I'd like us to make a water phantom scanner for hospital physics departments: an open tank of water in which a small ion chamber is driven along three axes to map the dose from a treatment machine. They buy from a catalogue and set it up themselves in a borrowed hour before clinic. I expect 100 a year. It should cost us under 8,000 euros to build, without the control unit.

It has to scan 480 mm across, 480 front to back and 410 deep, right up to the surface, at 50 mm/s with 0.3 kg on the moving end. Position should be good to 0.5 mm. After a power cut it must still know where it is, and nothing may sink. Beams come from above and from the side, so keep clutter and delicate electronics out of them. People must see the chamber, line the tank up with the room's lasers, and jog or stop the scanner beside it. A second chamber has to be held still over the water. The tank stands on a flat 750 mm square lift table that may be half a degree out in any direction, so the axes need levelling by hand. Keep everything, hanging leads included, within 1000 wide, 950 deep and 750 high. Two people carry it empty, at 60 kg at most. Someone will lean on the front edge with 250 N.

It plugs into our control unit through one 37-pin D-sub. That gives 24 V and up to 3 A for motion, and reads either pulses or a 0 to 10 V signal. Chambers have 7 mm stems and a triaxial TNC plug. The customer's pump moves 10 litres a minute through a 32 mm pipe. Our shop mills, turns, routes, grinds and welds. Suppliers do castings, extrusion, sheet work, moulding in plastic and rubber, thermoforming, printing, springs, coatings and circuit boards.

The designer's answer:

**How much water, and what holds it**

The scan sets the tank. Across, I need 480 mm of travel, a carriage 38 long, room for stops, and a post at each side. That gives 615 inside. Front to back I take 645. The chamber rides 100 mm above the floor at its lowest, so there is water under it to scatter back, and after 410 mm of travel it comes up to the surface of 510 mm of water. That is 0.615 × 0.645 × 0.510 m, or 202 litres.

The walls must be clear and easy for a side beam to pass. Glass is heavy and chips, and a thermoformed tub this deep thins at its corners. I choose cemented cast acrylic. A wall strip held only at the floor sees 9810 × 0.510³ / 6 = 217 N·mm per mm of width. At 15 mm thick that is 5.8 MPa, and the neighbouring walls relieve it. Cast acrylic bears about 10 for long, but the cement must be tested. At 10 mm it would be 13.0 MPa, too much for a cemented joint that stays loaded. With the outside at 645 × 675, two walls lie between the other two and all four are the same 645 × 545 sheet. One router program cuts them and engraves the laser marks, 300 mm above the underside.

**What moves what**

A single column with the beam hanging out from it would leave one side open. But 4.5 N of carriage and payload, 480 mm out, bends an 18 × 3 tube 543 mm long by 2160 × 543 / (193,000 × 4078) = 0.0015 rad, which drops the chamber by 0.7 mm. So there are two columns, 568 apart, hanging from carriages that reach over the rim. The carriages run on rails outside the tank, and the Y guides stay dry.

The two sides must move together. If I drove only one Y runner, its 0.05 mm of play over bushes 132 apart would let the far side trail by 0.26 mm across the 695 gauge, half my error budget. One cross shaft at the rear therefore drives a belt in each rail. For Z, a shaft between the column tops would hang almost exactly over the chamber, in the beam. I put it between the column feet, where the right belt turns it and it drives the left one.

Lead screws would do for Z, but with a 4 mm pitch they need 750 rpm, under water, in pairs. Toothed belts need 60 rpm and no grease.

**The frame and its level**

The frame stands on four hollow M10 × 1 jacks, 695 × 590 apart, with 10 mm of range. A stud through each jack locks the setting, and spherical washers at both ends let the frame tilt without prying. Full tilt swings the beam's ends 6.8 mm towards the walls, and the studs' float adds 0.7. I leave 8.5.

Each rail is a 32 × 36 × 3 aluminium channel. I estimate the moving gantry at 9 kg with its payload, of which the right side, with the Z drive, takes up to 55 N. Over 590 mm that sags the channel alone by about 0.09 mm. A 15 mm guide tube held only at its ends would sag by 0.7, so a steel strip carries it along the rail, and the bushes are open below to pass the strip.

The front tube is 20 × 2. With 250 N in the middle of its 652 mm, taken as simply supported, it sees 250 × 652 / 4 / 464 = 88 MPa, about half of what 6063-T6 yields at.

**Forces against motors**

X and Y use the same 24 V gearmotor, 0.45 Nm at 60 rpm, on belts that move 50 mm a turn.

- X: spring plungers and shaft seals cost some friction, for which I allow 15 N. The motor gives 0.45 / 0.00796 = 57 N.
- Y: 88 N on acetal at 0.25 is 22 N. I allow 40 for seals, leads and dirt. Through 30:28 gears the motor gives 53 N.
- Z: beam, carriage and payload come to about 4.2 kg, or 41 N. The beam's overhang presses the column bushes, 95 apart, and adds about 7 N. The low shaft's bushes carry about 90 N at each end, from two belt strands of 30 N and the load, which costs 180 × 0.2 × 3 / 8.1 = 13 N more. A worm gearmotor of 0.5 Nm through 28:30 gears gives 66 N at the belts before gear losses, nearer 62 after. It locks itself, so it needs no brake.

The cost aim decides the sensing. Servos with absolute encoders would serve, but three ten-turn potentiometers also know their place after a power cut, at a fraction of the price and with no chips in the radiation. X turns its potentiometer 9.7 times over the travel, Y 9.0 and Z 8.7. Sprung gears keep backlash out of the readings of Y and Z.

The X motor has to travel with the beam, so it goes under water. It stands in a 30 mm stainless can on the left end block, and the potentiometer in a twin can on the right. Each can has two O-rings, and a lip seal that rubs at only 0.02 m/s. Two ball bearings below the motor take the belt's pull.

The chamber sits on an acrylic post, 62 mm above the guide, so that no metal lies over it.

**Materials and making at 100 a year**

This volume pays for no moulds or dies. Wet metal parts are 316 stainless, milled, turned, laser-cut, or sawn from bar and tube. The frame and the gantry's upper parts are mostly 6061, milled and anodised, or stock 6063 sections sawn to length. Flat covers are laser-cut. The bushes are turned acetal. Those on the columns get 0.1 mm more bore, because they swell in water.

**Leads**

Coiled cables rise from the cans to couplings on the column heads. From the right one a lead hangs in a loop to a junction box under the right ledge. From the left one it hangs to the Y drive's housing, and the line goes on through the rear member to the same box. That box holds sockets, fuses that aren't in the model yet, and no processor. Its round plugs have 4, 7, 8 and 12 pins, so that no two can be swapped. The pendant's would enter the Z socket, but then the stop loop is open and nothing moves. The chamber's lead runs up inside the right coil to its TNC plug. A hand pendant with six jog keys and a stop button hooks on the rear member, which the holder for the second chamber also clamps to.

**Putting it together**

The tank is cemented and its jacks fitted. The frame is built aside, belts in, and set on the wheels. The gantry is built round its beam and lowered on. The runners are tightened with the gantry at the front and the rear member with it at the rear, so that the columns set the rails parallel. Then the gantry is squared and the slit hub of the left pulley clamped. For service, each can opens by four screws, and every motor and potentiometer has an in-line plug.

**Check against the brief**

- Scan 480 × 480 × 410: met, with 483 × 483 × 413 between the rubber stops.
- 50 mm/s: met on X and Y by the motors' ratings, at 50 and 54. Z's 52 hangs on the load below. X has nothing spare at its rated load, though it needs only a quarter of that.
- 0.3 kg: met on X and Y. To be tested on Z, which needs about 61 N of the 62 that its motor gives, and the friction in that is an estimate. If it slows or stalls, it needs a stronger gearmotor.
- 0.5 mm: missed until calibrated, then to be tested. The potentiometers' 0.1 % is already about 0.5 mm, so each axis must be calibrated in the control unit. The column bushes have 0.15 of play, which the overhang takes up from front to back but not sideways, and I estimate that belt tension bows the columns by 0.2 to 0.4. On Y that adds up to 0.9, so the calibration must cover the bow too, or the columns get stiffer.
- Power cut: met by the potentiometers and the worm, which at 35 % efficiency, under 50, can't be driven back.
- Half a degree: met. 10 mm over the 912 mm diagonal is 0.63 degrees.
- Size: met at rest, about 907 wide with the leads, 824 deep and 649 high at full lift. The 645 × 675 floor fits the 750 table. How far the leads swing in motion is to be tested.
- 60 kg: met by estimate. With accessories the pieces add up to about 51 kg.
- 250 N: met, with 88 MPa in the front tube and under 15 in the rails.
- 24 V, 3 A: met. The three drives are limited to 0.3, 0.45 and 1.1 A, 1.85 in all. For the 0 to 10 V signal the potentiometers need a 10 V reference, which the brief doesn't promise: I must still ask.
- Clear beams: met from above and through the rear wall, but for the top 8 mm of the water, which the rear member covers, and the top left corner, where the Y drive's housing hangs 37 mm below the waterline. The largest field must be checked against both. From the front, the beam meets the chamber's own post and stem first. Missed from the left and right, where a column and its belt stand in the field. For a side beam the tank must therefore be set on its square table, still empty, with the rear wall towards the beam; turned so, its 907 mm still fit into the 950 of depth at rest. That leaves the leads only 43 mm to swing in, which is to be tested too. The customer's instructions begin with which way the tank faces, ahead of the filling, and I won't release the scanner without them. Whether one such side is enough, the buyer has yet to say.
- Set-up in an hour: to be tested. Filling takes 202 / 10 = 20 minutes of it.
- Sight of the chamber, lasers, jogging and stop, second chamber, 7 mm stem, TNC, D-sub and 32 mm pipe: met. On the right, the hanging leads cross the wall's laser mark and may have to be drawn aside.
- Cost: not costed, and to be priced against the 8,000 euros before release. Four equal walls, stock sections, shared motors and no tooling all serve it.

Some weak spots stay open. There are no limit switches: the control unit keeps the limits, and the rubber rings are the last stops, whose strength against a stalling motor must be worked out. The seals' journals are not hardened, and need a hard coating. The duct for filling lies in the carriage's way and must be lifted out before a scan, so the control unit must ask for that before it moves.

design.py (build123d, millimetres) builds the pieces and their assembly, and ends with product, the parts list, where each made piece names the folder of its shop programs. Its other words: bodies: what moves as one, the first standing still; joins: how the copies of a body hold; joints: a tree, each at 0 in the pose drawn; stops: copies that meet at the end of a range; couples: gears, screws, belts and cables; springs: their two ends; cables: drawn only; order: each copy with the way it comes from, and how far; show: about six seconds of the product at work; yearly: how many are made in a year; spec: the ratings, loads, sizes and flows of such a product; drives: what moves each axis; tools: tool points with their payload. Part 1 of 3:

FILE: design.py
"""Three-axis water phantom: an acrylic tank, a levelling frame, and a belt-driven gantry that carries an ion chamber."""

from math import acos, cos, degrees, radians, sin, sqrt, tan

from build123d import *


# Tank
tank_w, tank_d, tank_h, wall = 645, 675, 560, 15
mark_z, mark_d, mark_depth, edge_mark = 300, 100, 0.3, (276, 306)
mark_w = 1.2  # the finest cutter's width
ledge_z, ledge_t, ledge_w, ledge_l, ledge_r, ledge_bevel = 470, 20, 62, 630, 25, 5
grip_x, grip_y, grip_l, grip_w = 27, 190, 110, 26

# Levelling
level_y, level_range = 295, (-2, 8)
jack_d, jack_pitch, jack_l, jack_relief = 10, 1, 33, 2
jack_bore = 6.4  # the stud floats 0.7 each way, for the cemented ledges and the frame's tilt
insert_d, insert_l, insert_collar = 14, 16, 6
wheel_d, wheel_t, pad_d, pad_t, pad_holes = 36, 8, 22, 10, 7
ball_d, ball_r, ball_bore, ball_h, cone_bore, cone_h, ball_pair = 10.5, 7.5, 5.25, 2, 6, 2.1, 3  # DIN 6319 C and D for M5, at both ends of each jack
wheel_recess = (13, 2)  # the upper cone seat floats in it
ball_centre = ball_pair - ball_h + sqrt(ball_r**2 - ball_bore**2 / 4)
wheel_z = ledge_z + ledge_t + insert_collar - level_range[0]
knob_stud = 52  # M5, through the hollow wheel into the pad

# Belts T2.5 x 6 on 20 teeth for X and Y, AT3 x 6 on 17 teeth to lift the beam; shafts, bearings 686 and gears
belt_pitch, belt_w, belt_back, belt_tooth = 2.5, 6, 0.6, 0.7
pulley_teeth, pulley_r, pulley_flange, pulley_span, pulley_screw = 20, 7.7, 19, (-4.5, 10.5), 7.5
lift_pitch, lift_back, lift_tooth, lift_groove, lift_teeth, lift_r = 3, 0.8, 1.1, 2, 17, 7.9
belt_mid, belt_groove = pulley_r + belt_back / 2, 1.6
shaft_bore, shaft_d, flat_r = 6, 5.98, 2.5
stub_bore, stub_d, stub_flat, stub_cone = 5, 4.98, 2, (-9.5, -7.5)  # the X pulleys' ends pass their seals' lips untouched
hub_slit, hub_screw = 1, (3, 5.8, 7.75)
bearing_d, bearing_seat, bearing_w, bearing_clear = 13, 12.99, 5, 10  # seats M7
bearing_rim, rim_seat, corner_sunk, head_sunk = (15, 1), 15.5, 0.5, 2  # F686, whose flange is its shoulder in a seat that is bored through
module, small_teeth, large_teeth, backlash = 0.8, 28, 30, 0.08
sprung_lash = 0.02 - backlash  # the halves of a sensor's gear are sprung apart until they fill the mesh
gear_hub, gear_face, gear_screw, gear_lift = 6, 6, 3, 7.5
gear_centres = module * (small_teeth + large_teeth) / 2

# Motors and potentiometers
web = 3
motor_d, motor_l, motor_holes, unit_shaft = 24, 60, 7.5, 20
pot_d, pot_l, pot_bush, pot_nut = 22, 19, 9, 2.5
worm_t, worm_holes = 21.5, [(u, v) for u in (-9, 24) for v in (-9, 9)]
worm_can_d, worm_can, worm_can_z = 28, (33, 71), -7.5
wire_pitch, inline_t, inline_socket, inline_plug = 1.5, 4, 7, 4

# Guides
guide_bore, guide_d, x_guide_wall, y_guide_wall = 15, 14.95, 2.5, 3
column_bore, column_d, column_wall = 18, 17.95, 3
guide_seat, column_seat, shaft_seat, bush_l, bush_flange, bush_press, buffer_t = 18, 22, 9, 14, 2, 0.08, 1.5
bush_groove, thrust_t, column_flange, flange_seat = (3.4, 0.5), 1.5, 24, 24.03
wet_play = 0.1  # more bore in the acetal bushes under water, which swell inward in their steel seats
support_w, support_l, support_slot, support_holes = 6, 620, 7.5, range(-270, 271, 90)  # under each Y guide

# Frame; heights count from the rails' underside
rail_x, rail_end, rail_w, rail_h, rail_wall = 347.5, 344, 32, 36, 3
rail_z = wheel_z + wheel_t - wheel_recess[1] + ball_pair + pad_t
guide_h = 15
pulley_h = guide_h + belt_mid
tongue_l, tongue_top, guide_socket, tongue_holes = 26, 26, 20, (10, 13)
corner_w, corner_z, front_l, rear_l = 33, (-6, 39), 26, 46
tube_d, tube_wall, tube_h, tube_pad, tube_socket = 20, 2, 20, 5, 9
nose_gap, nose_t, nose_ridge, nose_z, nose_bevel = 1, 9, 4, (-1, 39), 4
fork_w, fork_h, fork_l, idler_y, lock_holes, jack_at = 22, 35, 22, -16, (6, -10), (8.5, 29)
cross_y, member_w, member_wall, plug_l = 29, 30, 2, 14
plug_holes = [(cross_y + v, 6.5) for v in (-7.5, 7.5)]
rear_cover_holes = [(-11, 33), (11, -1)]
dowel_d, dowel_l, dowel_slip, dowel_holes = 3, 12, 3.02, [(11, -6), (-8.5, 7)]  # round the cross shaft, for the Y housing
lead_holes_x, lead_h, lead_hole = (-118, 288), 14, 9
sheet = 1.52

# Y drive; x counts from the housing's left end, y and z from the cross shaft
y_box_l, y_box_y, y_box_z, y_box_wall, y_box_end = 151, (-31, 33), (-52, 16), 3, 8
y_plate_x, y_plate_t, y_plate_holes = 46, 8, (-16, 20)
y_motor_angle, y_pot_angle = 236, 310
y_glands = [(0, -41), (-22.5, lead_h - pulley_h)]
y_cover_holes = [(x, z) for x in (y_box_end / 2, y_box_l - y_box_end / 2) for z in (-48, 12)]

# Gantry; its pieces count from the column's axis, +x outward
column_x, column_y, column_z = 284, -24, (20, 590)
carriage_y, carriage_l, carriage_w, carriage_z, bracket_z, keel_l = -10, 200, 30, (557, 577), 563, 90
runner_l, runner_w, runner_holes = 146, 24, [(x, y) for x in (-8, 8) for y in (-38, 38)]
belt_plate_l, belt_plate_t, belt_plate_holes = 50, 3.5, [(x, y) for x in (-8, 8) for y in (-17, 17)]
lead_clip_y = 82
runner_top = belt_mid + pulley_r
head_w, head_y, head_h, head_socket = 32, (-16, 44), 37, 29
spring_d, spring_wire, spring_coils, spring_free, spring_l, spring_cap = 17, 1.8, 2.5, 20, 12, 2  # 84 N, with its jack flush in the head
head_holes = [(-11.5, -11.5), (11.5, -11.5), (0, 39)]
head_side_holes = [(-11, 22), (39, 6), (39, 31)]
slider_w, slider_d, slider_h, slider_holes = 30, 28, 79, [(x, y) for x in (-11, 11) for y in (-10, 10)]
z_belt_x, z_belt_y, top_shaft_h, pulley_room = -3, slider_d / 2 + lift_r + lift_back, 11, (16, 24)
slider_spigot, clamp_h, clamp_holes, clamp_t = 2, 22, 10, 3.5
foot_z, foot_w, foot_y, foot_h, low_shaft_h, tie_y, tie_d, tie_socket = 18, 28, (-15, 52), 16, 10, 43, 10, 6
clip_y, clip_base_t, clip_h, coupling_d, coupling_l = (-10, 38), 5, 11.5, 16, 72

# Z drive; y and z count from its shaft
arm_d, arm_bore, arm_spigot, arm_rise, flange_t = 34, 21, 31, 7, 10
arm_holes = [(13 * cos(radians(a)), 13 * sin(radians(a))) for a in (20, 160, 200, 340)]
z_box_x, z_box_l, z_box_w, z_box_z, z_box_wall, z_box_bevel = 393, 55, 38, (-43, 39), 3, 4
z_tail, z_tail_hole = (88, -3), (84, -23)  # the worm motor's room behind the frame
tail_clips = [(x, z_tail_hole[0], z_tail[1]) for x in (44, 14)]
z_plate_x, z_plate_t = 25, 5
z_cover_t, z_boss_t, z_boss_d, z_boss_h, z_port_x = 4, 11, 32, 13, 33

# Beam; heights count from the split of the end blocks
beam_z, end_x, end_y, end_half = 53, (-22, 15), (-56, slider_d / 2), 16
can_x, can_y, can_d, can_bore, can_seat, can_l = -3, -37, 30, 27, 22, 112
x_guide_y, x_socket = can_y - belt_mid, 7
bar_y, bar_t, bar_h, bar_holes, nose_hole = -18, 6, 19.95, (-16, 8), (7.5, -51.5)
block_holes = [(end_x[0] + 3.5, y) for y in (-3, 9)]
bar_seat, bar_under = 19.9, 0.3  # pinched in the end blocks; the shoe lies on its top edge, and is clear under it
x_lock = (end_x[0] + x_socket / 2, x_guide_y)  # a set screw in each cap presses the guide into the block
base_t, base_plug, base_top, neck_d, mount_top, stub_screw = 2, 9, 15, 20, 38, 22  # from the block's top
bearing_gap = 4  # between the stub shaft's two bearings, which keep the belt's pull off the motor and the potentiometer
pilot_play = 0.02  # at both of the mount's pilots, which line the motor or the potentiometer up with its stub shaft
gland_groove, ring_z = (24.6, 2), 3.5  # groove for O-ring 24 x 1.5
lid_w, lid_t, collar_t, lid_holes = 38, 3, 4, [(x, y) for x in (-14.5, 14.5) for y in (-14.5, 14.5)]
stay_t, stay_windows, stay_holes, stay_screw_z = 2.66, (43, 73, 103), 12.5, 10.5
stay_x = end_x[1] - stay_t  # let in flush: 8.5 from the wall, of which the jacks' full tilt takes 6.8 and the studs' float 0.7
base_flat = stay_x - can_x - 0.2
cart_l, cart_h, cart_front, shoe_back, post_y, post_d, post_l = 38, 38, -12, 57.5, 43, 12, 74
cart_holes = [(x, z) for x in (-11, 11) for z in (-14.5, 14.5)]
cart_back, cart_clip_y = runner_top + belt_back, 24
grip_teeth, anchor_l, anchor_x, anchor_front, anchor_z, anchor_jack, anchor_room = 6, 16, 9.5, 9, (-6, 11), (12, 8), -2.5  # the X belt's tensioner
plunger_d, plunger_l, plunger_ball, plunger_out = 4, 9, 2.5, 0.5  # its ball is pressed in 0.3 of its 0.8, to 10 N
chamber_d, chamber_h, chamber_reach, chamber_stem, triax_d, triax_plug_d = 7, 62, 26, 22, 2.5, 10
travel_x, travel_y, travel_z, overtravel = 480, 480, 410, 1.5  # the scan, and the way on to each buffer

# Junction box and pendant
j_size, j_wall, j_roof, j_front, j_spacer, board_t = (96, 130, 51), 3, 9, -8, 10, 1.6
j_board, j_holes = (88, 122), [(x, y) for x in (-39.5, 39.5) for y in (-56.5, 56.5)]
j_hangers = [(-33, -42), (-33, 42), (0, -42), (0, 42)]
j_sockets, j_dsub, jack_posts = [(-8, -43), (1, -17), (-30, 3), (-30, 36)], (30, 0), 63.5
socket_pins = {"Pendant": 8, "X": 4, "Z": 7, "Y": 12}  # no two plugs can be swapped
pendant_size, pendant_at, pendant_wall = (58, 147, 26), (328, 397, 485.5), 4
pendant_holes = [(x, y) for x in (-22, 22) for y in (-69, 69)]
key_board, key_board_y, key_board_z, stop_y = (48, 84), -14, 13, 48
keys, key_board_holes = [(x, y) for x in (-11, 11) for y in (-20, 0, 20)], [(x, y) for x in (-17, 17) for y in (-37, 37)]
stop_hole = 16.2  # panel hole to IEC 60947-5-1
hook_x, hook_holes = (-34, 2.5), [(16, 48), (4, 48)]

# Accessories that are stowed in the tank
hank_at, hank_radii, hank_turns, hank_thick, cord_d = (12, -75, 72.67), (158, 125), 15, 22, 7.5
signal_d, cord_x, signal_x = 6.5, -3.4, 3.9  # two cables leave each hood
serial_at, serial_tilt, serial_r, serial_turns, serial_thick, serial_d = (36, -25, 106.55), 14, 72, 5, 6, 5.5
holder_at, holder_angles = (-95, -120, 107.3), (-20, 6.95, 24)
rod_d, rod_span, swivel_d, post_span, jaw_l, jaw_t = 14, (-55, 390), 30, (18, 54), 52, 9
knob_lift, knob_reach = 10, 32
duct_at, duct_l, duct_w, duct_t, duct_boss = (282, -297), 510, 22, 20, 48
duct_wall, duct_h, duct_chamber, duct_gap, duct_inlets = 3, 11, 38, (40, 2), (-470, -320, -170)
pipe_bore, pipe_stop, pipe_groove, pipe_ring_z = 32.3, (28, 13), (35.4, 2.7), 16.5  # for the pump's 32 mm pipe, and O-ring 32 x 2

lead_d, wire_d = 4.5, 1.2
PITCH = {2.5: 0.45, 3: 0.5, 4: 0.7, 5: 0.8, 6: 1, 8: 1.25}
CLEAR = {2.5: 2.9, 3: 3.4, 4: 4.5, 5: 5.5}
X, Y, Z = Vector(1, 0, 0), Vector(0, 1, 0), Vector(0, 0, 1)
CUT, SIDES = Mode.SUBTRACT, (-1, 1)

# Lengths and places that follow from the sizes
guide_screw_y = tongue_l - guide_socket / 2
corner_in = rail_x - corner_w / 2
y_guide_l = 2 * (rail_end - tongue_l + guide_socket) - 1
support_h = guide_h - guide_d / 2 - rail_wall
tube_l = 2 * (corner_in - tube_pad + tube_socket)  # it bottoms in both sockets, and so gives the rails' gauge
member_x = (y_box_l - corner_in, corner_in)
y_axis = Vector(0, rail_end + cross_y, rail_z + pulley_h)
y_unit_x = y_plate_x + web - corner_in
z_axis = Vector(0, column_y + z_belt_y, carriage_z[1] + top_shaft_h)
low_axis = Vector(0, column_y + z_belt_y, foot_z + low_shaft_h)
z_unit_x = z_box_x + z_plate_x
arm_l = z_box_x - (column_x + head_w / 2 + flange_t)
x_guide_l = 2 * (column_x + end_x[0] + x_socket) - 0.6
bar_l = 2 * (column_x + stay_x) - 1
tie_l = 2 * (column_x - foot_w / 2 + tie_socket)
z_hub_x = column_x + z_belt_x + pulley_screw
# A shaft: its two ends, and the middles of its flats
cross_shaft = (-rail_x - pulley_span[1], rail_x + corner_w / 2 - corner_sunk), (y_unit_x - gear_lift - gear_screw, rail_x + pulley_screw)
low_shaft = (-column_x - foot_w / 2, column_x + foot_w / 2), (-z_hub_x, z_hub_x)
top_shaft = (0.5 - head_w / 2, z_unit_x + unit_shaft - column_x), (z_hub_x - column_x, z_unit_x + gear_lift + gear_screw - column_x)
idle_shaft = (0.5 - head_w / 2, head_w / 2 - 0.5), (z_hub_x - column_x,)


# ---------------------------------------------------------------- features


def span(size, middle=0):
    return middle - size / 2, middle + size / 2


def polar(r, angle):
    return r * cos(radians(angle)), r * sin(radians(angle))


def on(point, way=Z, side=None):
    """The place at point with its z along way and its x along side."""
    return Location(Plane(point, side, way) if side else Plane(point, z_dir=way))


def block(xs, ys, zs, r=0, along="Z", mode=Mode.ADD):
    """An extruded rectangle, with corners of radius r along one axis."""
    plane, us, vs, ws = {"X": (Plane.YZ, ys, zs, xs), "Y": (Plane.ZX, zs, xs, ys), "Z": (Plane.XY, xs, ys, zs)}[along]
    with BuildSketch(plane.offset(min(ws))) as outline:
        with Locations((sum(us) / 2, sum(vs) / 2)):
            size = abs(us[1] - us[0]), abs(vs[1] - vs[0])
            RectangleRounded(*size, r) if r else Rectangle(*size)
    extrude(outline.sketch, abs(ws[1] - ws[0]), dir=plane.z_dir, mode=mode)


def pocket(xs, ys, zs, r=0, along="Z"):
    block(xs, ys, zs, r, along, CUT)


def boss(d, point, way, length, mode=Mode.ADD):
    with Locations(on(point, way)):
        Cylinder(d / 2, length, align=(Align.CENTER, Align.CENTER, Align.MIN), mode=mode)


def hexagon(flats, zs, mode=Mode.ADD):
    with BuildSketch(Plane.XY.offset(zs[0])) as outline:
        RegularPolygon(flats / 2, 6, major_radius=False)
    extrude(outline.sketch, zs[1] - zs[0], mode=mode)


def turned(*profile):
    """A profile of (radius, z) points, revolved about z."""
    with BuildSketch(Plane.XZ) as outline:
        Polygon(*profile, align=None)
    revolve(outline.sketch, Axis.Z)


def hole(d, point, way, depth, lead=0):
    """A hole from point along way, with a lead-in chamfer at its mouth."""
    boss(d, point, way, depth, CUT)
    if lead:
        with Locations(on(point, way)):
            Cone(d / 2 + lead, d / 2, lead, align=(Align.CENTER, Align.CENTER, Align.MIN), mode=CUT)


def tapped(size, point, way, depth):
    """A blind thread, drilled three pitches deeper."""
    hole(size, point, way, depth)
    hole(size - PITCH[size], point, way, depth + 3 * PITCH[size])


def countersunk(size, point, way, depth):
    """A clearance hole for an ISO 10642 screw."""
    hole(CLEAR[size], point, way, depth, (2.24 * size - CLEAR[size]) / 2)


def counterbored(size, point, way, depth, sunk):
    """A clearance hole for an ISO 4762 screw."""
    hole(CLEAR[size], point, way, depth)
    hole(2 * size, point, way, sunk)


def tooth_gaps(count, pitch=belt_pitch, width=belt_groove):
    """Where a clamp is grooved for the belt's teeth."""
    return [span(width, pitch * (k - (count - 1) / 2)) for k in range(count)]


def flanged_seats(width, y, z, sunk):
    """One bore through both walls of a pulley's pocket, with a step for a bearing's flange at each end."""
    hole(bearing_seat, (-width / 2, y, z), X, width)
    for s in SIDES:
        hole(rim_seat, (s * width / 2, y, z), X * -s, sunk + bearing_rim[1], 0.4)


def left(make):
    with BuildPart() as part:
        add(make().mirror(Plane.YZ))
    return part.part


def ring(outer, inner, length, edge=0):
    with BuildPart() as part:
        boss(outer, (0, 0, 0), Z, length)
        if edge:
            chamfer(part.edges().filter_by(GeomType.CIRCLE), edge)
        if inner:
            hole(inner, (0, 0, 0), Z, length)
    return part.part


# ---------------------------------------------------------------- tank and levelling

wall_marks = [((-mark_d / 2, 0), (mark_d / 2, 0)), ((0, -mark_d / 2), (0, mark_d / 2)), *[((s * edge_mark[0], 0), (s * edge_mark[1], 0)) for s in SIDES]]
floor_marks = [((wall - tank_w / 2, 0), (tank_w / 2 - wall, 0)), ((0, wall - tank_d / 2), (0, tank_d / 2 - wall))]


def engrave(lines, circle=0):
    with BuildSketch(Plane.XY.offset(wall)) as marks:
        if circle:
            Circle((circle + mark_w) / 2)
            Circle((circle - mark_w) / 2, mode=CUT)
        for a, b in lines:
            SlotCenterPoint((Vector(a) + Vector(b)) / 2, b, mark_w)
    extrude(marks.sketch, mark_depth, dir=-Z, mode=CUT)


def make_wall():
    """Its origin is the cross that the room's lasers are set to."""
    with BuildPart() as part:
        block(span(tank_w), (wall - mark_z, tank_h - mark_z), (0, wall))
        engrave(wall_marks, mark_d)
    return part.part


def make_floor():
    with BuildPart() as part:
        block(span(tank_w), span(tank_d), (0, wall))
        engrave(floor_marks)
    return part.part


def make_ledge_left():
    with BuildPart() as part:
        block((0, ledge_w), span(ledge_l), (0, ledge_t))
        fillet(part.edges().filter_by(Axis.Z).group_by(Axis.X)[-1], ledge_r)
        rims = part.faces().filter_by(Axis.Z).edges()
        chamfer([e for e in rims if e.center().X > 1], ledge_bevel)
        with BuildSketch():
            with Locations((grip_x, -grip_y), (grip_x, grip_y)):
                SlotOverall(grip_l, grip_w, rotation=90)
        extrude(amount=ledge_t, mode=CUT)
        for s in SIDES:
            hole(insert_d, (rail_x - tank_w / 2, s * level_y, ledge_t), -Z, ledge_t, 0.5)
    return part.part


def make_ledge_right():
    """It also carries the junction box."""
    with BuildPart() as part:
        add(make_ledge_left())
        for x, y in j_hangers:
            hole(CLEAR[4], (j_size[0] / 2 + x, j_front + j_size[1] / 2 + y, 0), Z, ledge_t)
    return part.part


def make_insert():
    r = insert_d / 2 - 0.05
    with BuildPart() as part:
        turned((0, -insert_l), (r - 0.5, -insert_l), (r, 0.5 - insert_l), (r, 0), (9, 0), (9, insert_collar - 0.5), (8.5, insert_collar), (0, insert_collar))
        hole(jack_d, (0, 0, insert_collar), -Z, insert_l + insert_collar)
    return part.part


def make_wheel():
    """A hollow jack screw, M10 x 1, with a knurled rim."""
    r, rim = jack_d / 2, wheel_d / 2
    with BuildPart() as part:
        turned((0, -jack_l), (r - 0.8, -jack_l), (r, 0.8 - jack_l), (r, -jack_relief), (r - 0.8, -jack_relief), (r - 0.8, 0), (rim - 0.5, 0), (rim, 0.5), (rim, wheel_t - 0.5), (rim - 0.5, wheel_t), (0, wheel_t))
        hole(jack_bore, (0, 0, wheel_t), -Z, jack_l + wheel_t)
        hole(wheel_recess[0], (0, 0, wheel_t), -Z, wheel_recess[1])
    return part.part


def make_pad():
    with BuildPart() as part:
        add(ring(pad_d, 5, pad_t, 0.5))
        for s in SIDES:
            tapped(3, (0, s * pad_holes, pad_t), -Z, 6)
    return part.part


# ---------------------------------------------------------------- frame

rail_tongue_holes = [(u * tongue_holes[0], s * (rail_end - tongue_holes[1])) for s in SIDES for u in SIDES]
rail_pad_holes = [(0, s * level_y + u * pad_holes) for s in SIDES for u in SIDES]
rail_support_holes = [(0, y) for y in support_holes]


def make_rail():
    with BuildPart() as part:
        block(span(rail_w), span(2 * rail_end), (0, rail_h))
        pocket(span(rail_w - 2 * rail_wall), span(2 * rail_end), (rail_wall, rail_h))  # open on top
        for x, y in rail_tongue_holes + rail_support_holes:
            countersunk(3, (x, y, 0), Z, rail_wall)
        for x, y in rail_pad_holes:
            countersunk(3, (x, y, rail_wall), -Z, rail_wall)
    return part.part


def make_guide_support():
    """The Y guide is screwed down on it, so that the rail carries the gantry: it sags 0.06 at most."""
    with BuildPart() as part:
        block(span(support_w), span(support_l), (0, support_h))
        for y in support_holes:
            hole(CLEAR[3], (0, y, 0), Z, support_h)
    return part.part


def tongue(way, through):
    """A corner's tongue in the rail, with the guide's socket and both ways for the belt."""
    block(span(rail_w - 2 * rail_wall - 0.4), (0, way * tongue_l), (rail_wall, tongue_top), 1, "Y")
    hole(guide_bore, (0, way * tongue_l, guide_h), Y * -way, guide_socket, 0.5)
    hole(8, (0, way * tongue_l, guide_h), Y * -way, tongue_l + through)
    hole(3, (0, way * guide_screw_y, guide_h), Z, tongue_top - guide_h)
    hole(8, (0, 0, pulley_h + belt_mid - 0.5), Y * -way, through)
    for s in SIDES:
        tapped(3, (s * tongue_holes[0], way * tongue_holes[1], rail_wall), Z, 8)


def make_front_corner_right():
    inside = -corner_w / 2
    with BuildPart() as part:
        block(span(corner_w), (-front_l, 0), corner_z, 1, "Y")
        block((inside - tube_pad, inside), (-front_l, 0), span(30, tube_h), 3, "X")
        tongue(1, front_l - fork_l)
        pocket(span(fork_w), (-front_l, fork_l - front_l), (0, fork_h), 3.5, "Y")
        hole(tube_d + 0.1, (inside - tube_pad, -front_l / 2, tube_h), X, tube_socket, 0.5)
        with BuildSketch(Plane.XY.offset(corner_z[0])):
            with Locations([(s * lock_holes[0], lock_holes[1] - 1) for s in SIDES]):
                SlotCenterToCenter(4, CLEAR[4], rotation=90)
        extrude(amount=2 - corner_z[0], mode=CUT)
        hole(3, (jack_at[0], 0, jack_at[1]), -Y, front_l - fork_l)
    return part.part


def make_front_corner_left():
    return left(make_front_corner_right)


def make_nose():
    """The faceted cap of a front corner. Its fork carries the idler, and slides out to tension the belt."""
    back = front_l + nose_gap
    with BuildPart() as part:
        with BuildSketch(Plane.XY.offset(nose_z[0])):
            Polygon((-corner_w / 2, 0), (-corner_w / 2, -nose_t), (0, -nose_t - nose_ridge), (corner_w / 2, -nose_t), (corner_w / 2, 0), align=None)
        extrude(amount=nose_z[1] - nose_z[0])
        chamfer([e for e in part.edges().group_by(Axis.Z)[-1] if e.center().Y < -nose_t], nose_bevel)
        block(span(fork_w - 0.2), (0, fork_l), (0, fork_h - 0.2), 4, "Y")
        pocket(span(10.2), (0, fork_l), (pulley_h - 12, 2 * fork_h), 3.5, "Y")
        hole(5, (-fork_w / 2, back + idler_y, pulley_h), X, fork_w)
        for s in SIDES:
            tapped(4, (s * lock_holes[0], back + lock_holes[1], 0), Z, 7)
    return part.part


def rear_corner():
    with BuildPart() as part:
        block(span(corner_w), (0, rear_l), corner_z, 1, "Y")
        tongue(-1, cross_y)
        pocket((pulley_span[0] - 1, pulley_span[1] + 0.5), (cross_y - 12, rear_l), span(25, pulley_h), 3.5, "Y")
        for x, z in rear_cover_holes:
            tapped(3, (x, rear_l, z), -Y, 5.5)
    return part.part


def make_rear_corner_right():
    """Its pulley runs between two bearings."""
    with BuildPart() as part:
        add(rear_corner())
        flanged_seats(corner_w, cross_y, pulley_h, corner_sunk)
        for y, z in plug_holes:
            tapped(4, (-corner_w / 2, y, z), X, 7.5)
    return part.part


def make_rear_corner_left():
    """Its pulley's second bearing stands in the Y housing, which two dowels line up."""
    with BuildPart() as part:
        add(left(rear_corner))
        hole(bearing_seat, (corner_w / 2, cross_y, pulley_h), -X, bearing_w + corner_sunk, 0.4)
        hole(bearing_clear, (corner_w / 2, cross_y, pulley_h), -X, corner_w / 2)
        hole(7, (0, cross_y, pulley_h), -X, corner_w / 2)
        for y, z in dowel_holes:
            hole(dowel_d, (corner_w / 2, cross_y + y, pulley_h + z), -X, corner_w / 2)
        for y, z in plug_holes:
            hole(CLEAR[4], (-corner_w / 2, y, z), X, corner_w)
    return part.part


def make_corner_cover():
    with BuildPart() as part:
        block(span(corner_w), corner_z, (0, sheet), 1)
        for x, y in rear_cover_holes:
            hole(CLEAR[3], (x, y, 0), Z, sheet)
    return part.part


def make_front_tube():
    return ring(tube_d, tube_d - 2 * tube_wall, tube_l)


member_screws_x = (member_x[0] + plug_l / 2, member_x[1] - plug_l / 2)


def make_rear_member():
    with BuildPart() as part:
        block(member_x, span(member_w), span(member_w), member_wall + 0.5, "X")
        pocket(member_x, span(member_w - 2 * member_wall), span(member_w - 2 * member_wall), 0.5, "X")
        for x in member_screws_x:
            hole(CLEAR[4], (x, 0, -member_w / 2), Z, member_wall)
        for x in lead_holes_x:
            hole(lead_hole, (x, -member_w / 2, lead_h - member_w / 2), Y, member_wall)
    return part.part


def make_member_plug():
    inside = member_w - 2 * member_wall
    with BuildPart() as part:
        block((0, plug_l), span(inside - 0.3), (member_wall, member_wall + inside - 0.3), 2, "X")
        hole(7, (0, 0, pulley_h), X, plug_l)
        for y, z in plug_holes:
            hole(CLEAR[4], (0, y - cross_y, z), X, plug_l)
        tapped(4, (plug_l / 2, 0, member_wall), Z, 9)
    return part.part


def make_y_guide():
    """The belt's return strand runs through its bore."""
    with BuildPart() as part:
        add(ring(guide_d, guide_bore - 2 * y_guide_wall, y_guide_l, 0.4))
        for y in support_holes:
            hole(3, (0, 0, y_guide_l / 2 + y), X, guide_d)
    return part.part


def make_y_housing():
    front, back = y_box_y
    with BuildPart() as part:
        block((0, y_box_l), y_box_y, y_box_z, 1, "Y")
        pocket((y_box_end, y_box_l - y_box_end), (front + y_box_wall, back), (y_box_z[0] + y_box_wall, y_box_z[1] - y_box_wall), 7.5, "Y")
        for x, gland_at in zip((0, y_box_l - y_box_end), y_glands):
            hole(8.5, (x, 0, 0), X, y_box_end)
            hole(8, (x, *gland_at), X, y_box_end + 3)
            for y, z in plug_holes:
                hole(4, (x, y - cross_y, z - pulley_h), X, y_box_end)
        for y, z in dowel_holes:
            hole(dowel_slip, (0, y, z), X, y_box_end + 3)
        for y in y_plate_holes:
            countersunk(3, (y_plate_x + y_plate_t / 2, y, y_box_z[0]), Z, y_box_wall)
        for x, z in y_cover_holes:
            tapped(3, (x, back, z), -Y, 5.5)
    return part.part


def make_y_cover():
    with BuildPart() as part:
        block((0, y_box_l), y_box_z, (0, sheet), 1)
        for x, y in y_cover_holes:
            hole(CLEAR[3], (x, y, 0), Z, sheet)
    return part.part


def make_y_plate():
    """Motor, potentiometer and the cross shaft's middle bearing are bored in one piece, which lies on the housing's floor and against its front wall."""
    bottom = y_box_z[0] + y_box_wall
    motor_at, pot_at = polar(gear_centres, y_motor_angle), polar(gear_centres, y_pot_angle)
    with BuildPart() as part:
        block((0, y_plate_t), (y_box_y[0] + y_box_wall, y_box_y[1] - 1), (bottom, 11), 2, "X")
        hole(bearing_seat, (y_plate_t, 0, 0), -X, bearing_w + 0.5, 0.4)
        hole(bearing_clear, (0, 0, 0), X, y_plate_t)
        for centre in (motor_at, pot_at):
            hole(motor_d + 1, (y_plate_t, *centre), -X, y_plate_t - web)
            hole(pot_bush + 0.1, (0, *centre), X, web)
        for s in SIDES:
            hole(CLEAR[2.5], (0, motor_at[0] + s * motor_holes, motor_at[1]), X, web)
        hole(7, (0, *y_glands[0]), X, y_plate_t)
        for y in y_plate_holes:
            tapped(3, (y_plate_t / 2, y, bottom), Z, 8)
    return part.part


def shaft(ends, flats):
    with BuildPart() as part:
        boss(shaft_d, (0, 0, ends[0]), Z, ends[1] - ends[0])
        chamfer(part.edges().filter_by(GeomType.CIRCLE), 0.3)
        for z in flats:
            pocket((flat_r, shaft_d), span(shaft_d), span(5, z))
    return part.part


def make_cross_shaft():
    return shaft(*cross_shaft)


def make_low_shaft():
    return shaft(*low_shaft)


def make_top_shaft():
    return shaft(*top_shaft)


def make_idle_shaft():
    return shaft(*idle_shaft)


def gear_blank(teeth):
    tip = module * (teeth / 2 + 1)
    with BuildPart() as part:
        turned((0, 0), (7.5, 0), (8, 0.5), (8, gear_hub), (tip, gear_hub), (tip, gear_hub + gear_face), (0, gear_hub + gear_face))
        hole(shaft_bore, (0, 0, 0), Z, gear_hub + gear_face, 0.3)
    return part.part


def gear(teeth, backlash=backlash):
    """Involute spur teeth, pressure angle 20 degrees."""
    pitch_r = module * teeth / 2
    base_r, root_r, out_r = pitch_r * cos(radians(20)), pitch_r - 1.25 * module, pitch_r + 1.1 * module

    def half_gap(r):
        roll = acos(min(base_r / r, 1))
        return 90 / teeth + degrees(backlash / 2 / pitch_r + tan(roll) - roll - tan(radians(20)) + radians(20))

    radii = [base_r + (out_r - base_r) * k / 4 for k in range(5)]
    with BuildSketch() as gap:
        with BuildLine():
            flanks = [[polar(r, s * half_gap(r)) for r in (root_r, *radii)] for s in SIDES]
            for flank in flanks:
                Spline(flank[1:])
            Polyline(flanks[0][1], flanks[0][0], flanks[1][0], flanks[1][1])
            Line(flanks[0][-1], flanks[1][-1])
        make_face()
    with BuildPart() as part:
        add(gear_blank(teeth))
        with BuildSketch(Plane.XY.offset(gear_hub)):
            with PolarLocations(0, teeth, 180 / teeth):
                add(gap.sketch)
        extrude(amount=gear_face, dir=Z, mode=CUT)
        hole(3, (0, 0, gear_screw), X, 8)
    return part.part


def make_small_gear():
    return gear(small_teeth)


def make_large_gear():
    return gear(large_teeth)


def bush(bore, seat, length, flange_d, flange_t, keyed=True):
    """Its bore is turned larger by what the press closes it. A set screw's tip lies in the groove, and keeps it from walking out."""
    r, (low, high) = (seat + bush_press) / 2, span(bush_groove[0], -length / 2)
    groove = [(r, low), (seat / 2 - bush_groove[1], low), (seat / 2 - bush_groove[1], high), (r, high)] * keyed
    with BuildPart() as part:
        turned((0, -length), (r - 0.3, -length), (r, 0.8 - length), *groove, (r, 0), (flange_d / 2, 0), (flange_d / 2, flange_t), (0, flange_t))
        hole(bore + bush_press, (0, 0, -length), Z, length + flange_t, 0.3)
    return part.part


def guide_bush_blank():
    return bush(guide_bore, guide_seat, bush_l, 21, bush_flange, keyed=False)


def make_guide_bush():
    """Open below for the guide's support. A set screw's tip lies in its dimple, and keeps it from turning or walking out."""
    with BuildPart() as part:
        add(guide_bush_blank())
        pocket((0, guide_seat), span(support_slot), (-bush_l, bush_flange))
        hole(bush_groove[0], (bush_groove[1] - guide_seat / 2, 0, -bush_l / 2), -X, guide_seat / 2)
    return part.part


def make_column_bush():
    """The lower of each pair needs no set screw: the end block shuts its flange in, which is the cap's pilot."""
    return bush(column_bore + wet_play, column_seat, bush_l, column_flange, bush_flange)


foot_room = pulley_span[1] - pulley_span[0] + 2 * thrust_t + 0.6


def make_shaft_bush():
    """Its flange is the pulley's thrust face, and the pulley keeps it in."""
    return bush(shaft_bore + wet_play, shaft_seat, (foot_w - foot_room) / 2, 11.5, thrust_t, keyed=False)


# ---------------------------------------------------------------- gantry


first_gap, *runner_gaps, last_gap = tooth_gaps(round(keel_l / belt_pitch))
groove_l, runner_step, runner_under = belt_w + 3, 1, -11


def make_runner():
    """Under the keel it is grooved for the belt's teeth; beyond, it stands clear of them."""
    with BuildPart() as part:
        block(span(runner_w), span(runner_l), (runner_under, runner_top))
        hole(guide_bore + 1, (0, -runner_l / 2, 0), Y, runner_l)
        pocket(span(support_slot), span(runner_l), (runner_under, 0))
        for s in SIDES:
            hole(guide_seat, (0, s * runner_l / 2, 0), Y * -s, bush_l + 1, 0.4)
            hole(3, (0, s * (runner_l - bush_l) / 2, 0), Z, runner_top)
        for ys in ((-runner_l / 2, first_gap[1]), (last_gap[0], runner_l / 2)):
            pocket(span(runner_w), ys, (runner_top - runner_step, runner_top))
        with BuildSketch(Plane.XY.offset(runner_top)):
            with Locations([(0, sum(ys) / 2) for ys in runner_gaps]):
                SlotOverall(groove_l, belt_groove)
        extrude(amount=-belt_tooth, mode=CUT)
        for x, y in runner_holes:
            tapped(4, (x, y, runner_top), -Z, 7)
        for x, y in belt_plate_holes:
            tapped(3, (x, y, runner_top), -Z, 7.5)
    return part.part


def make_belt_plate():
    """It clamps ten teeth of each end of the Y belt on the runner, and is the key that the carriage's keel is set down on."""
    with BuildPart() as part:
        block(span(runner_w), span(belt_plate_l), (0, belt_plate_t), 1.5)
        chamfer(part.edges().group_by(Axis.Z)[-1], 0.4)
        pocket(span(belt_w + 1), span(belt_plate_l), (0, belt_back))
        for x, y in belt_plate_holes:
            countersunk(3, (x, y, belt_plate_t), -Z, belt_plate_t)
    return part.part


keel_z = rail_z + guide_h + runner_top - carriage_z[1]
carriage_sunk, keel_notch = 5.2, belt_plate_t + 0.5


def pulley_pocket(zs, x=0, y=0):
    pocket(span(pulley_room[0], x), span(pulley_room[1], y + z_belt_y), zs, 3.5)


def make_carriage_right():
    """It reaches over the tank's rim to the column. Its keel stands on the runner, astride the belt plate."""
    cx, cy, under = column_x - rail_x, column_y - carriage_y, bracket_z - carriage_z[1]
    with BuildPart() as part:
        block(span(carriage_w), span(carriage_l), (under, 0))
        block((cx - head_w / 2, 0), (cy + head_y[0], cy + head_y[1]), (under, 0))
        fillet([e for e in part.edges().filter_by(Axis.Z).group_by(Axis.X)[1] if abs(e.center().Y) < carriage_l / 4], 6)
        block(span(carriage_w), span(carriage_l), (carriage_z[0] - carriage_z[1], under))
        chamfer([e for e in part.edges().group_by(Axis.Z)[-1] if abs(e.center().Y) > carriage_l / 2 - 1], 5)
        block(span(runner_w), span(keel_l), (keel_z, under), 2)
        pocket(span(belt_w + 1), span(keel_l), (keel_z, keel_z + belt_back))
        pocket(span(runner_w), span(belt_plate_l + 0.1), (keel_z, keel_z + keel_notch))
        hole(column_bore, (cx, cy, under), Z, -under, 0.5)
        pulley_pocket((under, 0), cx, cy)
        hole(5, (cx, cy, under / 2), -Y, -head_y[0])
        tapped(3, (0, lead_clip_y, 0), -Z, 7)
        for x, y in head_holes:
            countersunk(3, (cx + x, cy + y, under), Z, -under)
        for x, y in runner_holes:
            counterbored(4, (x, y, 0), -Z, -keel_z, carriage_sunk)
    return part.part


def make_carriage_left():
    return left(make_carriage_right)


def make_head_right():
    """The top pulley's housing. The screw over the column pushes it down its greased socket through a spring, which sets the belt to 30 N a strand; then the column is locked."""
    with BuildPart() as part:
        block(span(head_w), head_y, (0, head_h), 1)
        with BuildSketch(Plane.YZ):
            with Locations((head_y[0], head_h), (head_y[1], head_h)):
                RegularPolygon(3, 4)
        extrude(amount=head_w, both=True, mode=CUT)
        hole(column_bore, (0, 0, 0), Z, head_socket, 0.5)
        hole(5, (0, 0, head_h), -Z, head_h - head_socket)
        pulley_pocket((0, 2 * top_shaft_h))
        flanged_seats(head_w, z_belt_y, top_shaft_h, head_sunk)
        for s in SIDES:
            for y, z in head_side_holes:
                tapped(3, (s * head_w / 2, y, z), X * -s, 6.5)
        for x, y in head_holes:
            tapped(3, (x, y, 0), Z, 7)
        for y in clip_y:
            tapped(3, (can_x, y, head_h), -Z, 5.5)
        hole(4.2, (z_belt_x + pulley_screw, head_y[1], top_shaft_h), -Y, head_y[1] - z_belt_y)  # for the pulley's key
    return part.part


def make_head_left():
    return left(make_head_right)


def make_head_cover():
    with BuildPart() as part:
        block((head_y[0] + 1, head_y[1] - 1), (1, head_h - 2), (0, sheet), 3)
        for x, y in head_side_holes:
            hole(CLEAR[3], (x, y, 0), Z, sheet)
    return part.part


def make_clip_base():
    with BuildPart() as part:
        block(span(20), head_y, (0, clip_base_t), 2)
        hole(10, (0, 0, 0), Z, clip_base_t)
        for y in clip_y:
            hole(CLEAR[3], (0, y, 0), Z, clip_base_t)
    return part.part


def make_column():
    return ring(column_d, column_bore - 2 * column_wall, column_z[1] - column_z[0], 0.4)


def make_column_spring():
    return ring(spring_d, spring_d - 2 * spring_wire, spring_l)


def make_column_plug():
    """The spring's upper seat."""
    r = spring_d / 2 - spring_wire - 0.2
    with BuildPart() as part:
        turned((0, -6), (r - 0.5, -6), (r, -5.5), (r, 0), (column_bore / 2 - 0.25, 0), (column_bore / 2 - 0.25, spring_cap), (0, spring_cap))
    return part.part


def make_foot_right():
    with BuildPart() as part:
        block(span(foot_w), foot_y, (0, foot_h), 3)
        hole(column_bore, (0, 0, foot_h), -Z, foot_z + foot_h - column_z[0], 0.5)
        hole(10, (0, 0, 0), Z, foot_h)  # the column drains here
        pocket(span(foot_room), span(pulley_room[1], z_belt_y), (0, foot_h), 3.5)
        hole(shaft_seat, (-foot_w / 2, z_belt_y, low_shaft_h), X, foot_w)
        hole(tie_d + 0.1, (-foot_w / 2, tie_y, foot_h / 2), X, tie_socket, 0.4)
        counterbored(5, (foot_w / 2, tie_y, foot_h / 2), -X, foot_w, tie_socket)
        hole(5, (0, 0, low_shaft_h), -Y, -foot_y[0])
    return part.part


def make_foot_left():
    return left(make_foot_right)


tie_thread = 11


def make_tie_rod():
    with BuildPart() as part:
        boss(tie_d, (0, 0, -tie_l / 2), Z, tie_l)
        for s in SIDES:
            tapped(5, (0, 0, s * tie_l / 2), Z * -s, tie_thread)
    return part.part


flange_sunk, flange_pilot = 3.5, head_sunk - 0.2


def make_arm_flange():
    """Its pilot stands in the head's bearing seat."""
    centre = top_shaft_h + arm_rise
    with BuildPart() as part:
        block((0, flange_t), head_y, (0, head_h))
        chamfer(part.edges().filter_by(Axis.X).group_by(Axis.Z)[-1], 3)
        hole(arm_spigot, (flange_t, z_belt_y, centre), -X, 1)
        boss(rim_seat - 0.04, (0, z_belt_y, top_shaft_h), -X, flange_pilot)
        chamfer(part.edges().group_by(Axis.X)[0], 0.3)
        hole(8.5, (-flange_pilot, z_belt_y, top_shaft_h), X, flange_pilot + flange_t)
        for y, z in head_side_holes:
            counterbored(3, (flange_t, y, z), -X, flange_t, flange_sunk)
        for y, z in arm_holes:
            counterbored(3, (0, z_belt_y + y, centre + z), X, flange_t, flange_sunk)
    return part.part


def make_arm():
    r, spigot = arm_d / 2, arm_spigot / 2 - 0.05
    with BuildPart() as part:
        turned((0, -1), (spigot - 0.3, -1), (spigot, -0.7), (spigot, 0.2), (r, 0.2), (r, arm_l - 0.2), (spigot, arm_l - 0.2), (spigot, arm_l + 0.7), (spigot - 0.3, arm_l + 1), (0, arm_l + 1))
        hole(arm_bore, (0, 0, -1), Z, arm_l + 2)
        for x, y in arm_holes:
            tapped(3, (x, y, -1), Z, 7.5)
            tapped(3, (x, y, arm_l + 1), -Z, 7.5)
    return part.part


def z_outline(xs):
    """The Z housing from its end: upright over the gears, with a tail for the motor."""
    half = z_box_w / 2
    with BuildSketch(Plane.YZ.offset(xs[0])) as outline:
        Polygon((-half, z_box_z[0]), (z_tail[0], z_box_z[0]), z_tail, (half, z_tail[1]), (half, z_box_z[1]), (-half, z_box_z[1]), align=None)
        corners = outline.vertices()
        fillet(corners.sort_by_distance((half, z_tail[1]))[0], 7.5)
        chamfer(outline.vertices().group_by(Axis.Y)[-1], z_box_bevel)
    extrude(outline.sketch, xs[1] - xs[0], dir=X)


def z_room(xs, play, tail, top, mode):
    half, low, step = z_box_w / 2 - z_box_wall - play, z_box_z[0] + z_box_wall + play, z_tail[1] - z_box_wall - play
    with BuildSketch(Plane.YZ.offset(xs[0])) as outline:
        Polygon((-half, low), (tail, low), (tail, step), (half, step), (half, top), (-half, top), align=None)
        fillet(outline.vertices(), 7.5)
    extrude(outline.sketch, xs[1] - xs[0], dir=X, mode=mode)


z_posts = [(y, arm_rise + z) for y, z in arm_holes[:2]]


def make_z_housing():
    with BuildPart() as part:
        z_outline((0, z_box_l))
        z_room((z_box_wall, z_box_l), 0, z_tail[0] - 8, z_box_z[1] - z_box_wall, CUT)
        hole(arm_spigot, (0, 0, arm_rise), X, 1)
        hole(8.5, (0, 0, 0), X, z_box_wall)
        for y, z in arm_holes:
            hole(CLEAR[3], (0, y, arm_rise + z), X, z_box_wall)
        hole(8.5, (z_port_x, -z_box_w / 2, gear_centres), Y, 6)  # the key reaches the potentiometer's gear, to zero it
        tapped(3, (z_box_l, *z_tail_hole), -X, 7)
        for point in tail_clips:
            tapped(3, point, -Z, 7)
    return part.part


def make_z_plate():
    with BuildPart() as part:
        z_room((0, z_plate_t), 0.2, 32, gear_centres + 11.5, Mode.ADD)
        hole(bearing_seat, (z_plate_t, 0, 0), -X, z_plate_t, 0.3)
        hole(pot_bush + 0.1, (0, 0, gear_centres), X, web)
        hole(8.5, (0, 0, -gear_centres), X, z_plate_t)
        hole(19, (z_plate_t, 0, gear_centres), -X, z_plate_t - web)
        for y, z in z_posts + [(u, v - gear_centres) for u, v in worm_holes]:
            hole(CLEAR[3], (0, y, z), X, z_plate_t)
        pocket((0, z_plate_t), (13, 20), span(6, gear_centres + 2), 2, "X")  # the potentiometer's wires pass, outside its gear's teeth
    return part.part


def make_z_cover():
    with BuildPart() as part:
        z_outline((0, z_cover_t))
        boss(z_boss_d, (0, 0, z_boss_h), X, z_boss_t)
        hole(8, (0, 0, z_boss_h), X, z_boss_t)
        for y, z in [*z_posts, z_tail_hole]:
            hole(CLEAR[3], (0, y, z), X, z_boss_t)
    return part.part


# ---------------------------------------------------------------- beam


def end_half_block(way):
    """One half of a split end block, with its share of the seats for both bars and of the belt's ways."""
    block(end_x, end_y, (0, way * end_half), 1.5)
    pocket(end_x, span(bar_t + 0.1, bar_y), span(bar_seat))
    hole(guide_bore, (end_x[0], x_guide_y, 0), X, x_socket)
    for s in SIDES:
        pocket((end_x[0], can_x), span(4, can_y + s * belt_mid), span(belt_w + 2))


def make_end_block_right():
    with BuildPart() as part:
        end_half_block(1)
        hole(can_seat, (can_x, can_y, end_half), -Z, end_half, 0.5)
        hole(column_seat, (0, 0, end_half), -Z, end_half, 0.5)  # the slider's pilot
        hole(flange_seat, (0, 0, 0), Z, bush_flange + 0.1, 0.3)
        pocket((stay_x, end_x[1]), (end_y[0], can_y + lid_w / 2 + 0.2), (0, end_half))
        for x, y in slider_holes + block_holes:
            hole(CLEAR[3], (x, y, 0), Z, end_half)
        for x in bar_holes:
            hole(3, (x, bar_y, 0), Z, end_half)
        tapped(3, (*nose_hole, 0), Z, 5)
        hole(3, (can_x, can_y, end_half - 3), X, end_x[1] - can_x)
        for s in SIDES:
            tapped(3, (stay_x, can_y + s * stay_holes, stay_screw_z), -X, 6.5)
    return part.part


def make_end_block_left():
    return left(make_end_block_right)


def make_end_cap_right():
    with BuildPart() as part:
        end_half_block(-1)
        hole(can_seat, (can_x, can_y, 0), -Z, pulley_span[1] + 1.5)
        hole(8.5, (can_x, can_y, 0), -Z, end_half)  # drain
        hole(column_seat, (0, 0, 0), -Z, end_half, 0.4)
        hole(3, (*x_lock, 0), -Z, end_half)
        for x, y in block_holes:
            tapped(3, (x, y, 0), -Z, 10)
        for x, y in [*slider_holes, nose_hole, *[(x, bar_y) for x in bar_holes]]:
            countersunk(3, (x, y, -end_half), Z, end_half)
    return part.part


def make_end_cap_left():
    return left(make_end_cap_right)

def make_slider():
    with BuildPart() as part:
        block(span(slider_w), span(slider_d), (0, slider_h))
        boss(column_seat - 0.03, (0, 0, 0), -Z, slider_spigot)
        hole(column_bore + 1, (0, 0, -slider_spigot), Z, slider_spigot + slider_h)
        hole(column_seat, (0, 0, slider_h), -Z, bush_l + 1, 0.4)
        hole(3, (0, 0, slider_h - bush_l / 2), X, slider_w / 2)
        for x, y in slider_holes:
            tapped(3, (x, y, 0), Z, 9)
        for s in SIDES:
            tapped(3, (s * clamp_holes, slider_d / 2, clamp_h), -Y, 5.5)
    return part.part


clamp_gaps, clamp_groove = tooth_gaps(12, lift_pitch, lift_groove), 14


def make_belt_clamp():
    """It holds six teeth of each of the belt's ends. Its slots give half a tooth each way, to set the beam level."""
    length = len(clamp_gaps) * lift_pitch + 0.5
    with BuildPart() as part:
        block(span(slider_w - 2), span(length), (0, clamp_t), 1)
        pocket(span(clamp_groove + 0.4), span(length), (0, lift_back))
        with BuildSketch():
            with Locations([(0, sum(ys) / 2) for ys in clamp_gaps]):
                SlotOverall(clamp_groove, lift_groove)
        extrude(amount=lift_back + lift_tooth, mode=CUT)
        with BuildSketch():
            with Locations([(s * clamp_holes, 0) for s in SIDES]):
                SlotCenterToCenter(lift_pitch, CLEAR[3], rotation=90)
        extrude(amount=clamp_t, mode=CUT)
    return part.part


def make_x_guide():
    """The belt's return strand runs through its bore."""
    return ring(guide_d, guide_bore - 2 * x_guide_wall, x_guide_l, 0.4)


bar_screws_x = [s * (column_x + x) for s in SIDES for x in bar_holes]


def make_x_bar():
    with BuildPart() as part:
        Box(bar_l, bar_t, bar_h)
        for x in bar_screws_x:
            hole(CLEAR[3], (x, 0, bar_h / 2), -Z, bar_h)
    return part.part


def can_base_blank():
    spigot, plug, neck, root = can_seat / 2 - 0.025, can_bore / 2 - 0.05, (neck_d - pilot_play) / 2, gland_groove[0] / 2
    low, high = span(gland_groove[1], base_t + ring_z)
    with BuildPart() as part:
        turned((0, -6), (spigot - 0.5, -6), (spigot, -5.5), (spigot, 0), (18, 0), (18, base_t), (plug, base_t), (plug, low), (root, low), (root, high), (plug, high),
               (plug, base_plug - 0.5), (plug - 0.5, base_plug), (neck, base_plug), (neck, base_top - 0.5), (neck - 0.5, base_top), (0, base_top))
        hole(16, (0, 0, -6), Z, 5.5, 0.5)  # lip seal 6 x 16 x 5, DIN 3760
        hole(bearing_clear, (0, 0, -6), Z, base_top + 6)
        hole(bearing_seat, (0, 0, base_top), -Z, 2 * bearing_w + bearing_gap, 0.3)
    return part.part


def make_can_base():
    """The stay passes the flat on its flange."""
    with BuildPart() as part:
        add(can_base_blank())
        pocket((base_flat, can_d), span(can_d), (0, base_t))
    return part.part


def make_distance_ring():
    return ring(bearing_d - 0.1, bearing_clear + 0.5, bearing_gap)


mount_screw_z = (base_top - base_plug) / 2


def make_mount():
    """A cup on the can's base that carries the gearmotor or the potentiometer."""
    height = mount_top - base_plug
    with BuildPart() as part:
        boss(25.5, (0, 0, 0), Z, height)
        hole(neck_d, (0, 0, 0), Z, height - web, 0.5)
        hole(pot_bush + pilot_play, (0, 0, height), -Z, web, 0.3)
        hole(6.5, (0, 0, stub_screw - base_plug), X, can_d)
        hole(2.5, (0, 0, mount_screw_z), X, can_d)
        for s in SIDES:
            hole(CLEAR[2.5], (s * motor_holes, 0, height), -Z, web)
    return part.part


def stub_blank(stock=0):
    """A cone of 14 degrees leads the seal's lip on to the journal, which is plunge-ground."""
    r, pin, tip, top = shaft_d / 2 + stock, stub_d / 2, -end_half - pulley_span[1], stub_screw + 4
    with BuildPart() as part:
        turned((0, tip), (pin - 0.3, tip), (pin, tip + 0.4), (pin, stub_cone[0]), (r, stub_cone[1]), (r, base_top), (4, base_top), (4, base_top + 0.5), (7, base_top + 0.5), (7, top - 0.5), (6.5, top), (0, top))
        hole(shaft_bore, (0, 0, top), -Z, top - (mount_top - unit_shaft) + 0.5, 0.3)
    return part.part


def make_stub_shaft():
    with BuildPart() as part:
        add(stub_blank())
        pocket((stub_flat, shaft_d), span(shaft_d), span(5, -end_half - pulley_screw))
        hole(3, (0, 0, stub_screw), X, 7)
    return part.part


def make_can():
    with BuildPart() as part:
        add(ring(can_d, can_bore - 1, can_l))
        hole(can_bore, (0, 0, 0), Z, 14, 0.5)
        hole(can_bore, (0, 0, can_l), -Z, 14, 0.5)
    return part.part


def make_collar():
    with BuildPart() as part:
        block(span(lid_w), span(lid_w), (-collar_t, 0), 3)
        hole(can_d + 0.1, (0, 0, 0), -Z, collar_t)
        for x, y in lid_holes:
            hole(3, (x, y, 0), -Z, collar_t)
    return part.part


def make_lid():
    plug, root, tip = can_bore / 2 - 0.05, gland_groove[0] / 2, base_t - base_plug
    low, high = span(gland_groove[1], -ring_z)
    with BuildPart() as part:
        block(span(lid_w), span(lid_w), (0, lid_t), 3)
        turned((0, tip), (plug, tip), (plug, low), (root, low), (root, high), (plug, high), (plug, 0), (0, 0))
        hole(8, (0, 0, lid_t), -Z, lid_t - tip)
        for x, y in lid_holes:
            hole(CLEAR[3], (x, y, 0), Z, lid_t)
    return part.part


def make_stay():
    with BuildPart() as part:
        block(span(lid_w), (0, end_half + base_t + can_l - collar_t), (0, stay_t), 1)
        for y in stay_windows:
            hole(20, (0, y, 0), Z, stay_t)
        for s in SIDES:
            countersunk(3, (s * stay_holes, stay_screw_z, stay_t), -Z, stay_t)
    return part.part


cart_sunk, grip_at = 3.2, -10.5
grip_gaps = tooth_gaps(grip_teeth)


def belt_grip(middle, xs):
    """The X belt's channel in a face at the carriage's back, and the grooves for one end's teeth."""
    pocket(xs, (runner_top, cart_back), span(groove_l + 0.4))
    with BuildSketch(Plane.XZ.offset(-runner_top)) as grooves:
        with Locations([(middle + sum(gap) / 2, 0) for gap in grip_gaps]):
            SlotOverall(groove_l, belt_groove, rotation=90)
    extrude(grooves.sketch, belt_tooth, dir=-Y, mode=CUT)


def make_x_carriage():
    """Acetal, which slides on the guide with the water for lubricant; a spring plunger takes up its play. It holds one end of the belt, and the anchor with the other."""
    with BuildPart() as part:
        block(span(cart_l), (cart_front, cart_back), span(cart_h), 2, "Y")
        for s in SIDES:
            hole(guide_bore, (s * cart_l / 2, 0, 0), X * -s, cart_l, 0.4)
        belt_grip(grip_at, span(cart_l))
        pocket((anchor_room, cart_l), (anchor_front, cart_back), (anchor_z[0] - 0.1, anchor_z[1] + 0.1), 2.5, "Y")
        counterbored(3, (-cart_l / 2, *anchor_jack), X, cart_l / 2, cart_sunk)
        hole(plunger_d, (0, 0, 0), Z, cart_h / 2)
        for x, z in cart_holes:
            counterbored(3, (x, cart_front, z), Y, cart_back - cart_front, cart_sunk)
    return part.part


def make_belt_anchor():
    """The belt is laid in slack; a screw then draws the anchor in, by 4 more at most, and the shoe locks it."""
    with BuildPart() as part:
        block(span(anchor_l), (anchor_front, cart_back), anchor_z, 2.5, "Y")
        belt_grip(0, span(anchor_l))
        hole(3, (-anchor_l / 2, *anchor_jack), X, anchor_l)
    return part.part


def make_shoe():
    """It shuts the belt's ends in, and takes the detector's post. A spring plunger under the flat bar holds it down on the bar's ground edge."""
    with BuildPart() as part:
        block(span(cart_l), (cart_back, shoe_back), span(cart_h), 2, "Y")
        pocket(span(cart_l), span(bar_t + 8, bar_y - x_guide_y), (-bar_h / 2 - bar_under, bar_h / 2), 3.5, "X")
        hole(plunger_d, (0, bar_y - x_guide_y, 0), -Z, cart_h / 2)
        hole(post_d + 0.1, (0, post_y, cart_h / 2), -Z, cart_h, 0.5)
        hole(4, (0, post_y, cart_h / 4), Y, shoe_back - post_y)
        tapped(3, (0, cart_clip_y, cart_h / 2), -Z, 5)
        for x, z in cart_holes:
            tapped(3, (x, cart_back, z), Y, 11.5)
    return part.part


def make_detector_post():
    with BuildPart() as part:
        add(ring(post_d, 0, post_l, 0.5))
        hole(chamber_d + 0.1, (0, -post_d, chamber_h), Y, 2 * post_d)
        hole(4, (0, 0, chamber_h), Z, post_l - chamber_h)
    return part.part


# ---------------------------------------------------------------- junction box and pendant


def make_junction_box():
    w, d, h = j_size
    seat = j_spacer + board_t
    with BuildPart() as part:
        block(span(w), span(d), (0, h), 2)
        pocket(span(w - 2 * j_wall), span(d - 2 * j_wall), (0, seat), 5)
        pocket(span(w - 2 * j_wall), span(d - 2 * j_wall), (0, h - j_roof), 28)
        for x, y in j_holes:
            tapped(3, (x, y, seat), Z, 6)
        for x, y in j_hangers:
            hole(4, (x, y, h), -Z, j_roof)
    return part.part


def make_socket_panel():
    with BuildPart() as part:
        block(span(j_size[0]), span(j_size[1]), (0, sheet), 2)
        for x, y in j_holes:
            hole(CLEAR[3], (x, y, 0), Z, sheet)
        for x, y in j_sockets:
            hole(16.5, (x, y, 0), Z, sheet)
        pocket(span(10, j_dsub[0]), span(57, j_dsub[1]), (0, sheet), 2)  # D-sub, shell size C
        for y in span(jack_posts, j_dsub[1]):
            hole(3.2, (j_dsub[0], y, 0), Z, sheet)
    return part.part


def board(size, holes):
    with BuildPart() as part:
        block(span(size[0]), span(size[1]), (0, board_t), 4.5)
        for x, y in holes:
            hole(3.2, (x, y, 0), Z, board_t)
    return part.part


def make_junction_board():
    return board(j_board, j_holes + [(j_dsub[0], s * jack_posts / 2 - j_dsub[1]) for s in SIDES])


def make_key_board():
    return board(key_board, key_board_holes)


def make_pendant_case():
    w, h, t = pendant_size
    inside, deep = span(w - 2 * pendant_wall), t - pendant_wall
    with BuildPart() as part:
        block(span(w), span(h), (0, t), 6)
        chamfer(part.edges().group_by(Axis.Z)[-1], 1.5)
        pocket(inside, span(h - 16), (0, key_board_z + board_t), 5)
        pocket(inside, span(64, key_board_y), (0, deep), 5)
        pocket(span(22), span(key_board[1], key_board_y), (0, deep), 5)  # room for the connectors' pins
        pocket(inside, span(32, stop_y), (0, deep), 5)
        for x, y in keys:
            hole(10.5, (x, key_board_y + y, t), -Z, pendant_wall)
        hole(stop_hole, (0, stop_y, t), -Z, pendant_wall)
        hole(8, (0, -h / 2, 7.5), Y, 8)
        for x, y in key_board_holes:
            tapped(3, (x, key_board_y + y, key_board_z + board_t), Z, 5.5)
        for x, y in pendant_holes:
            tapped(3, (x, y, 0), Z, 5.5)
    return part.part
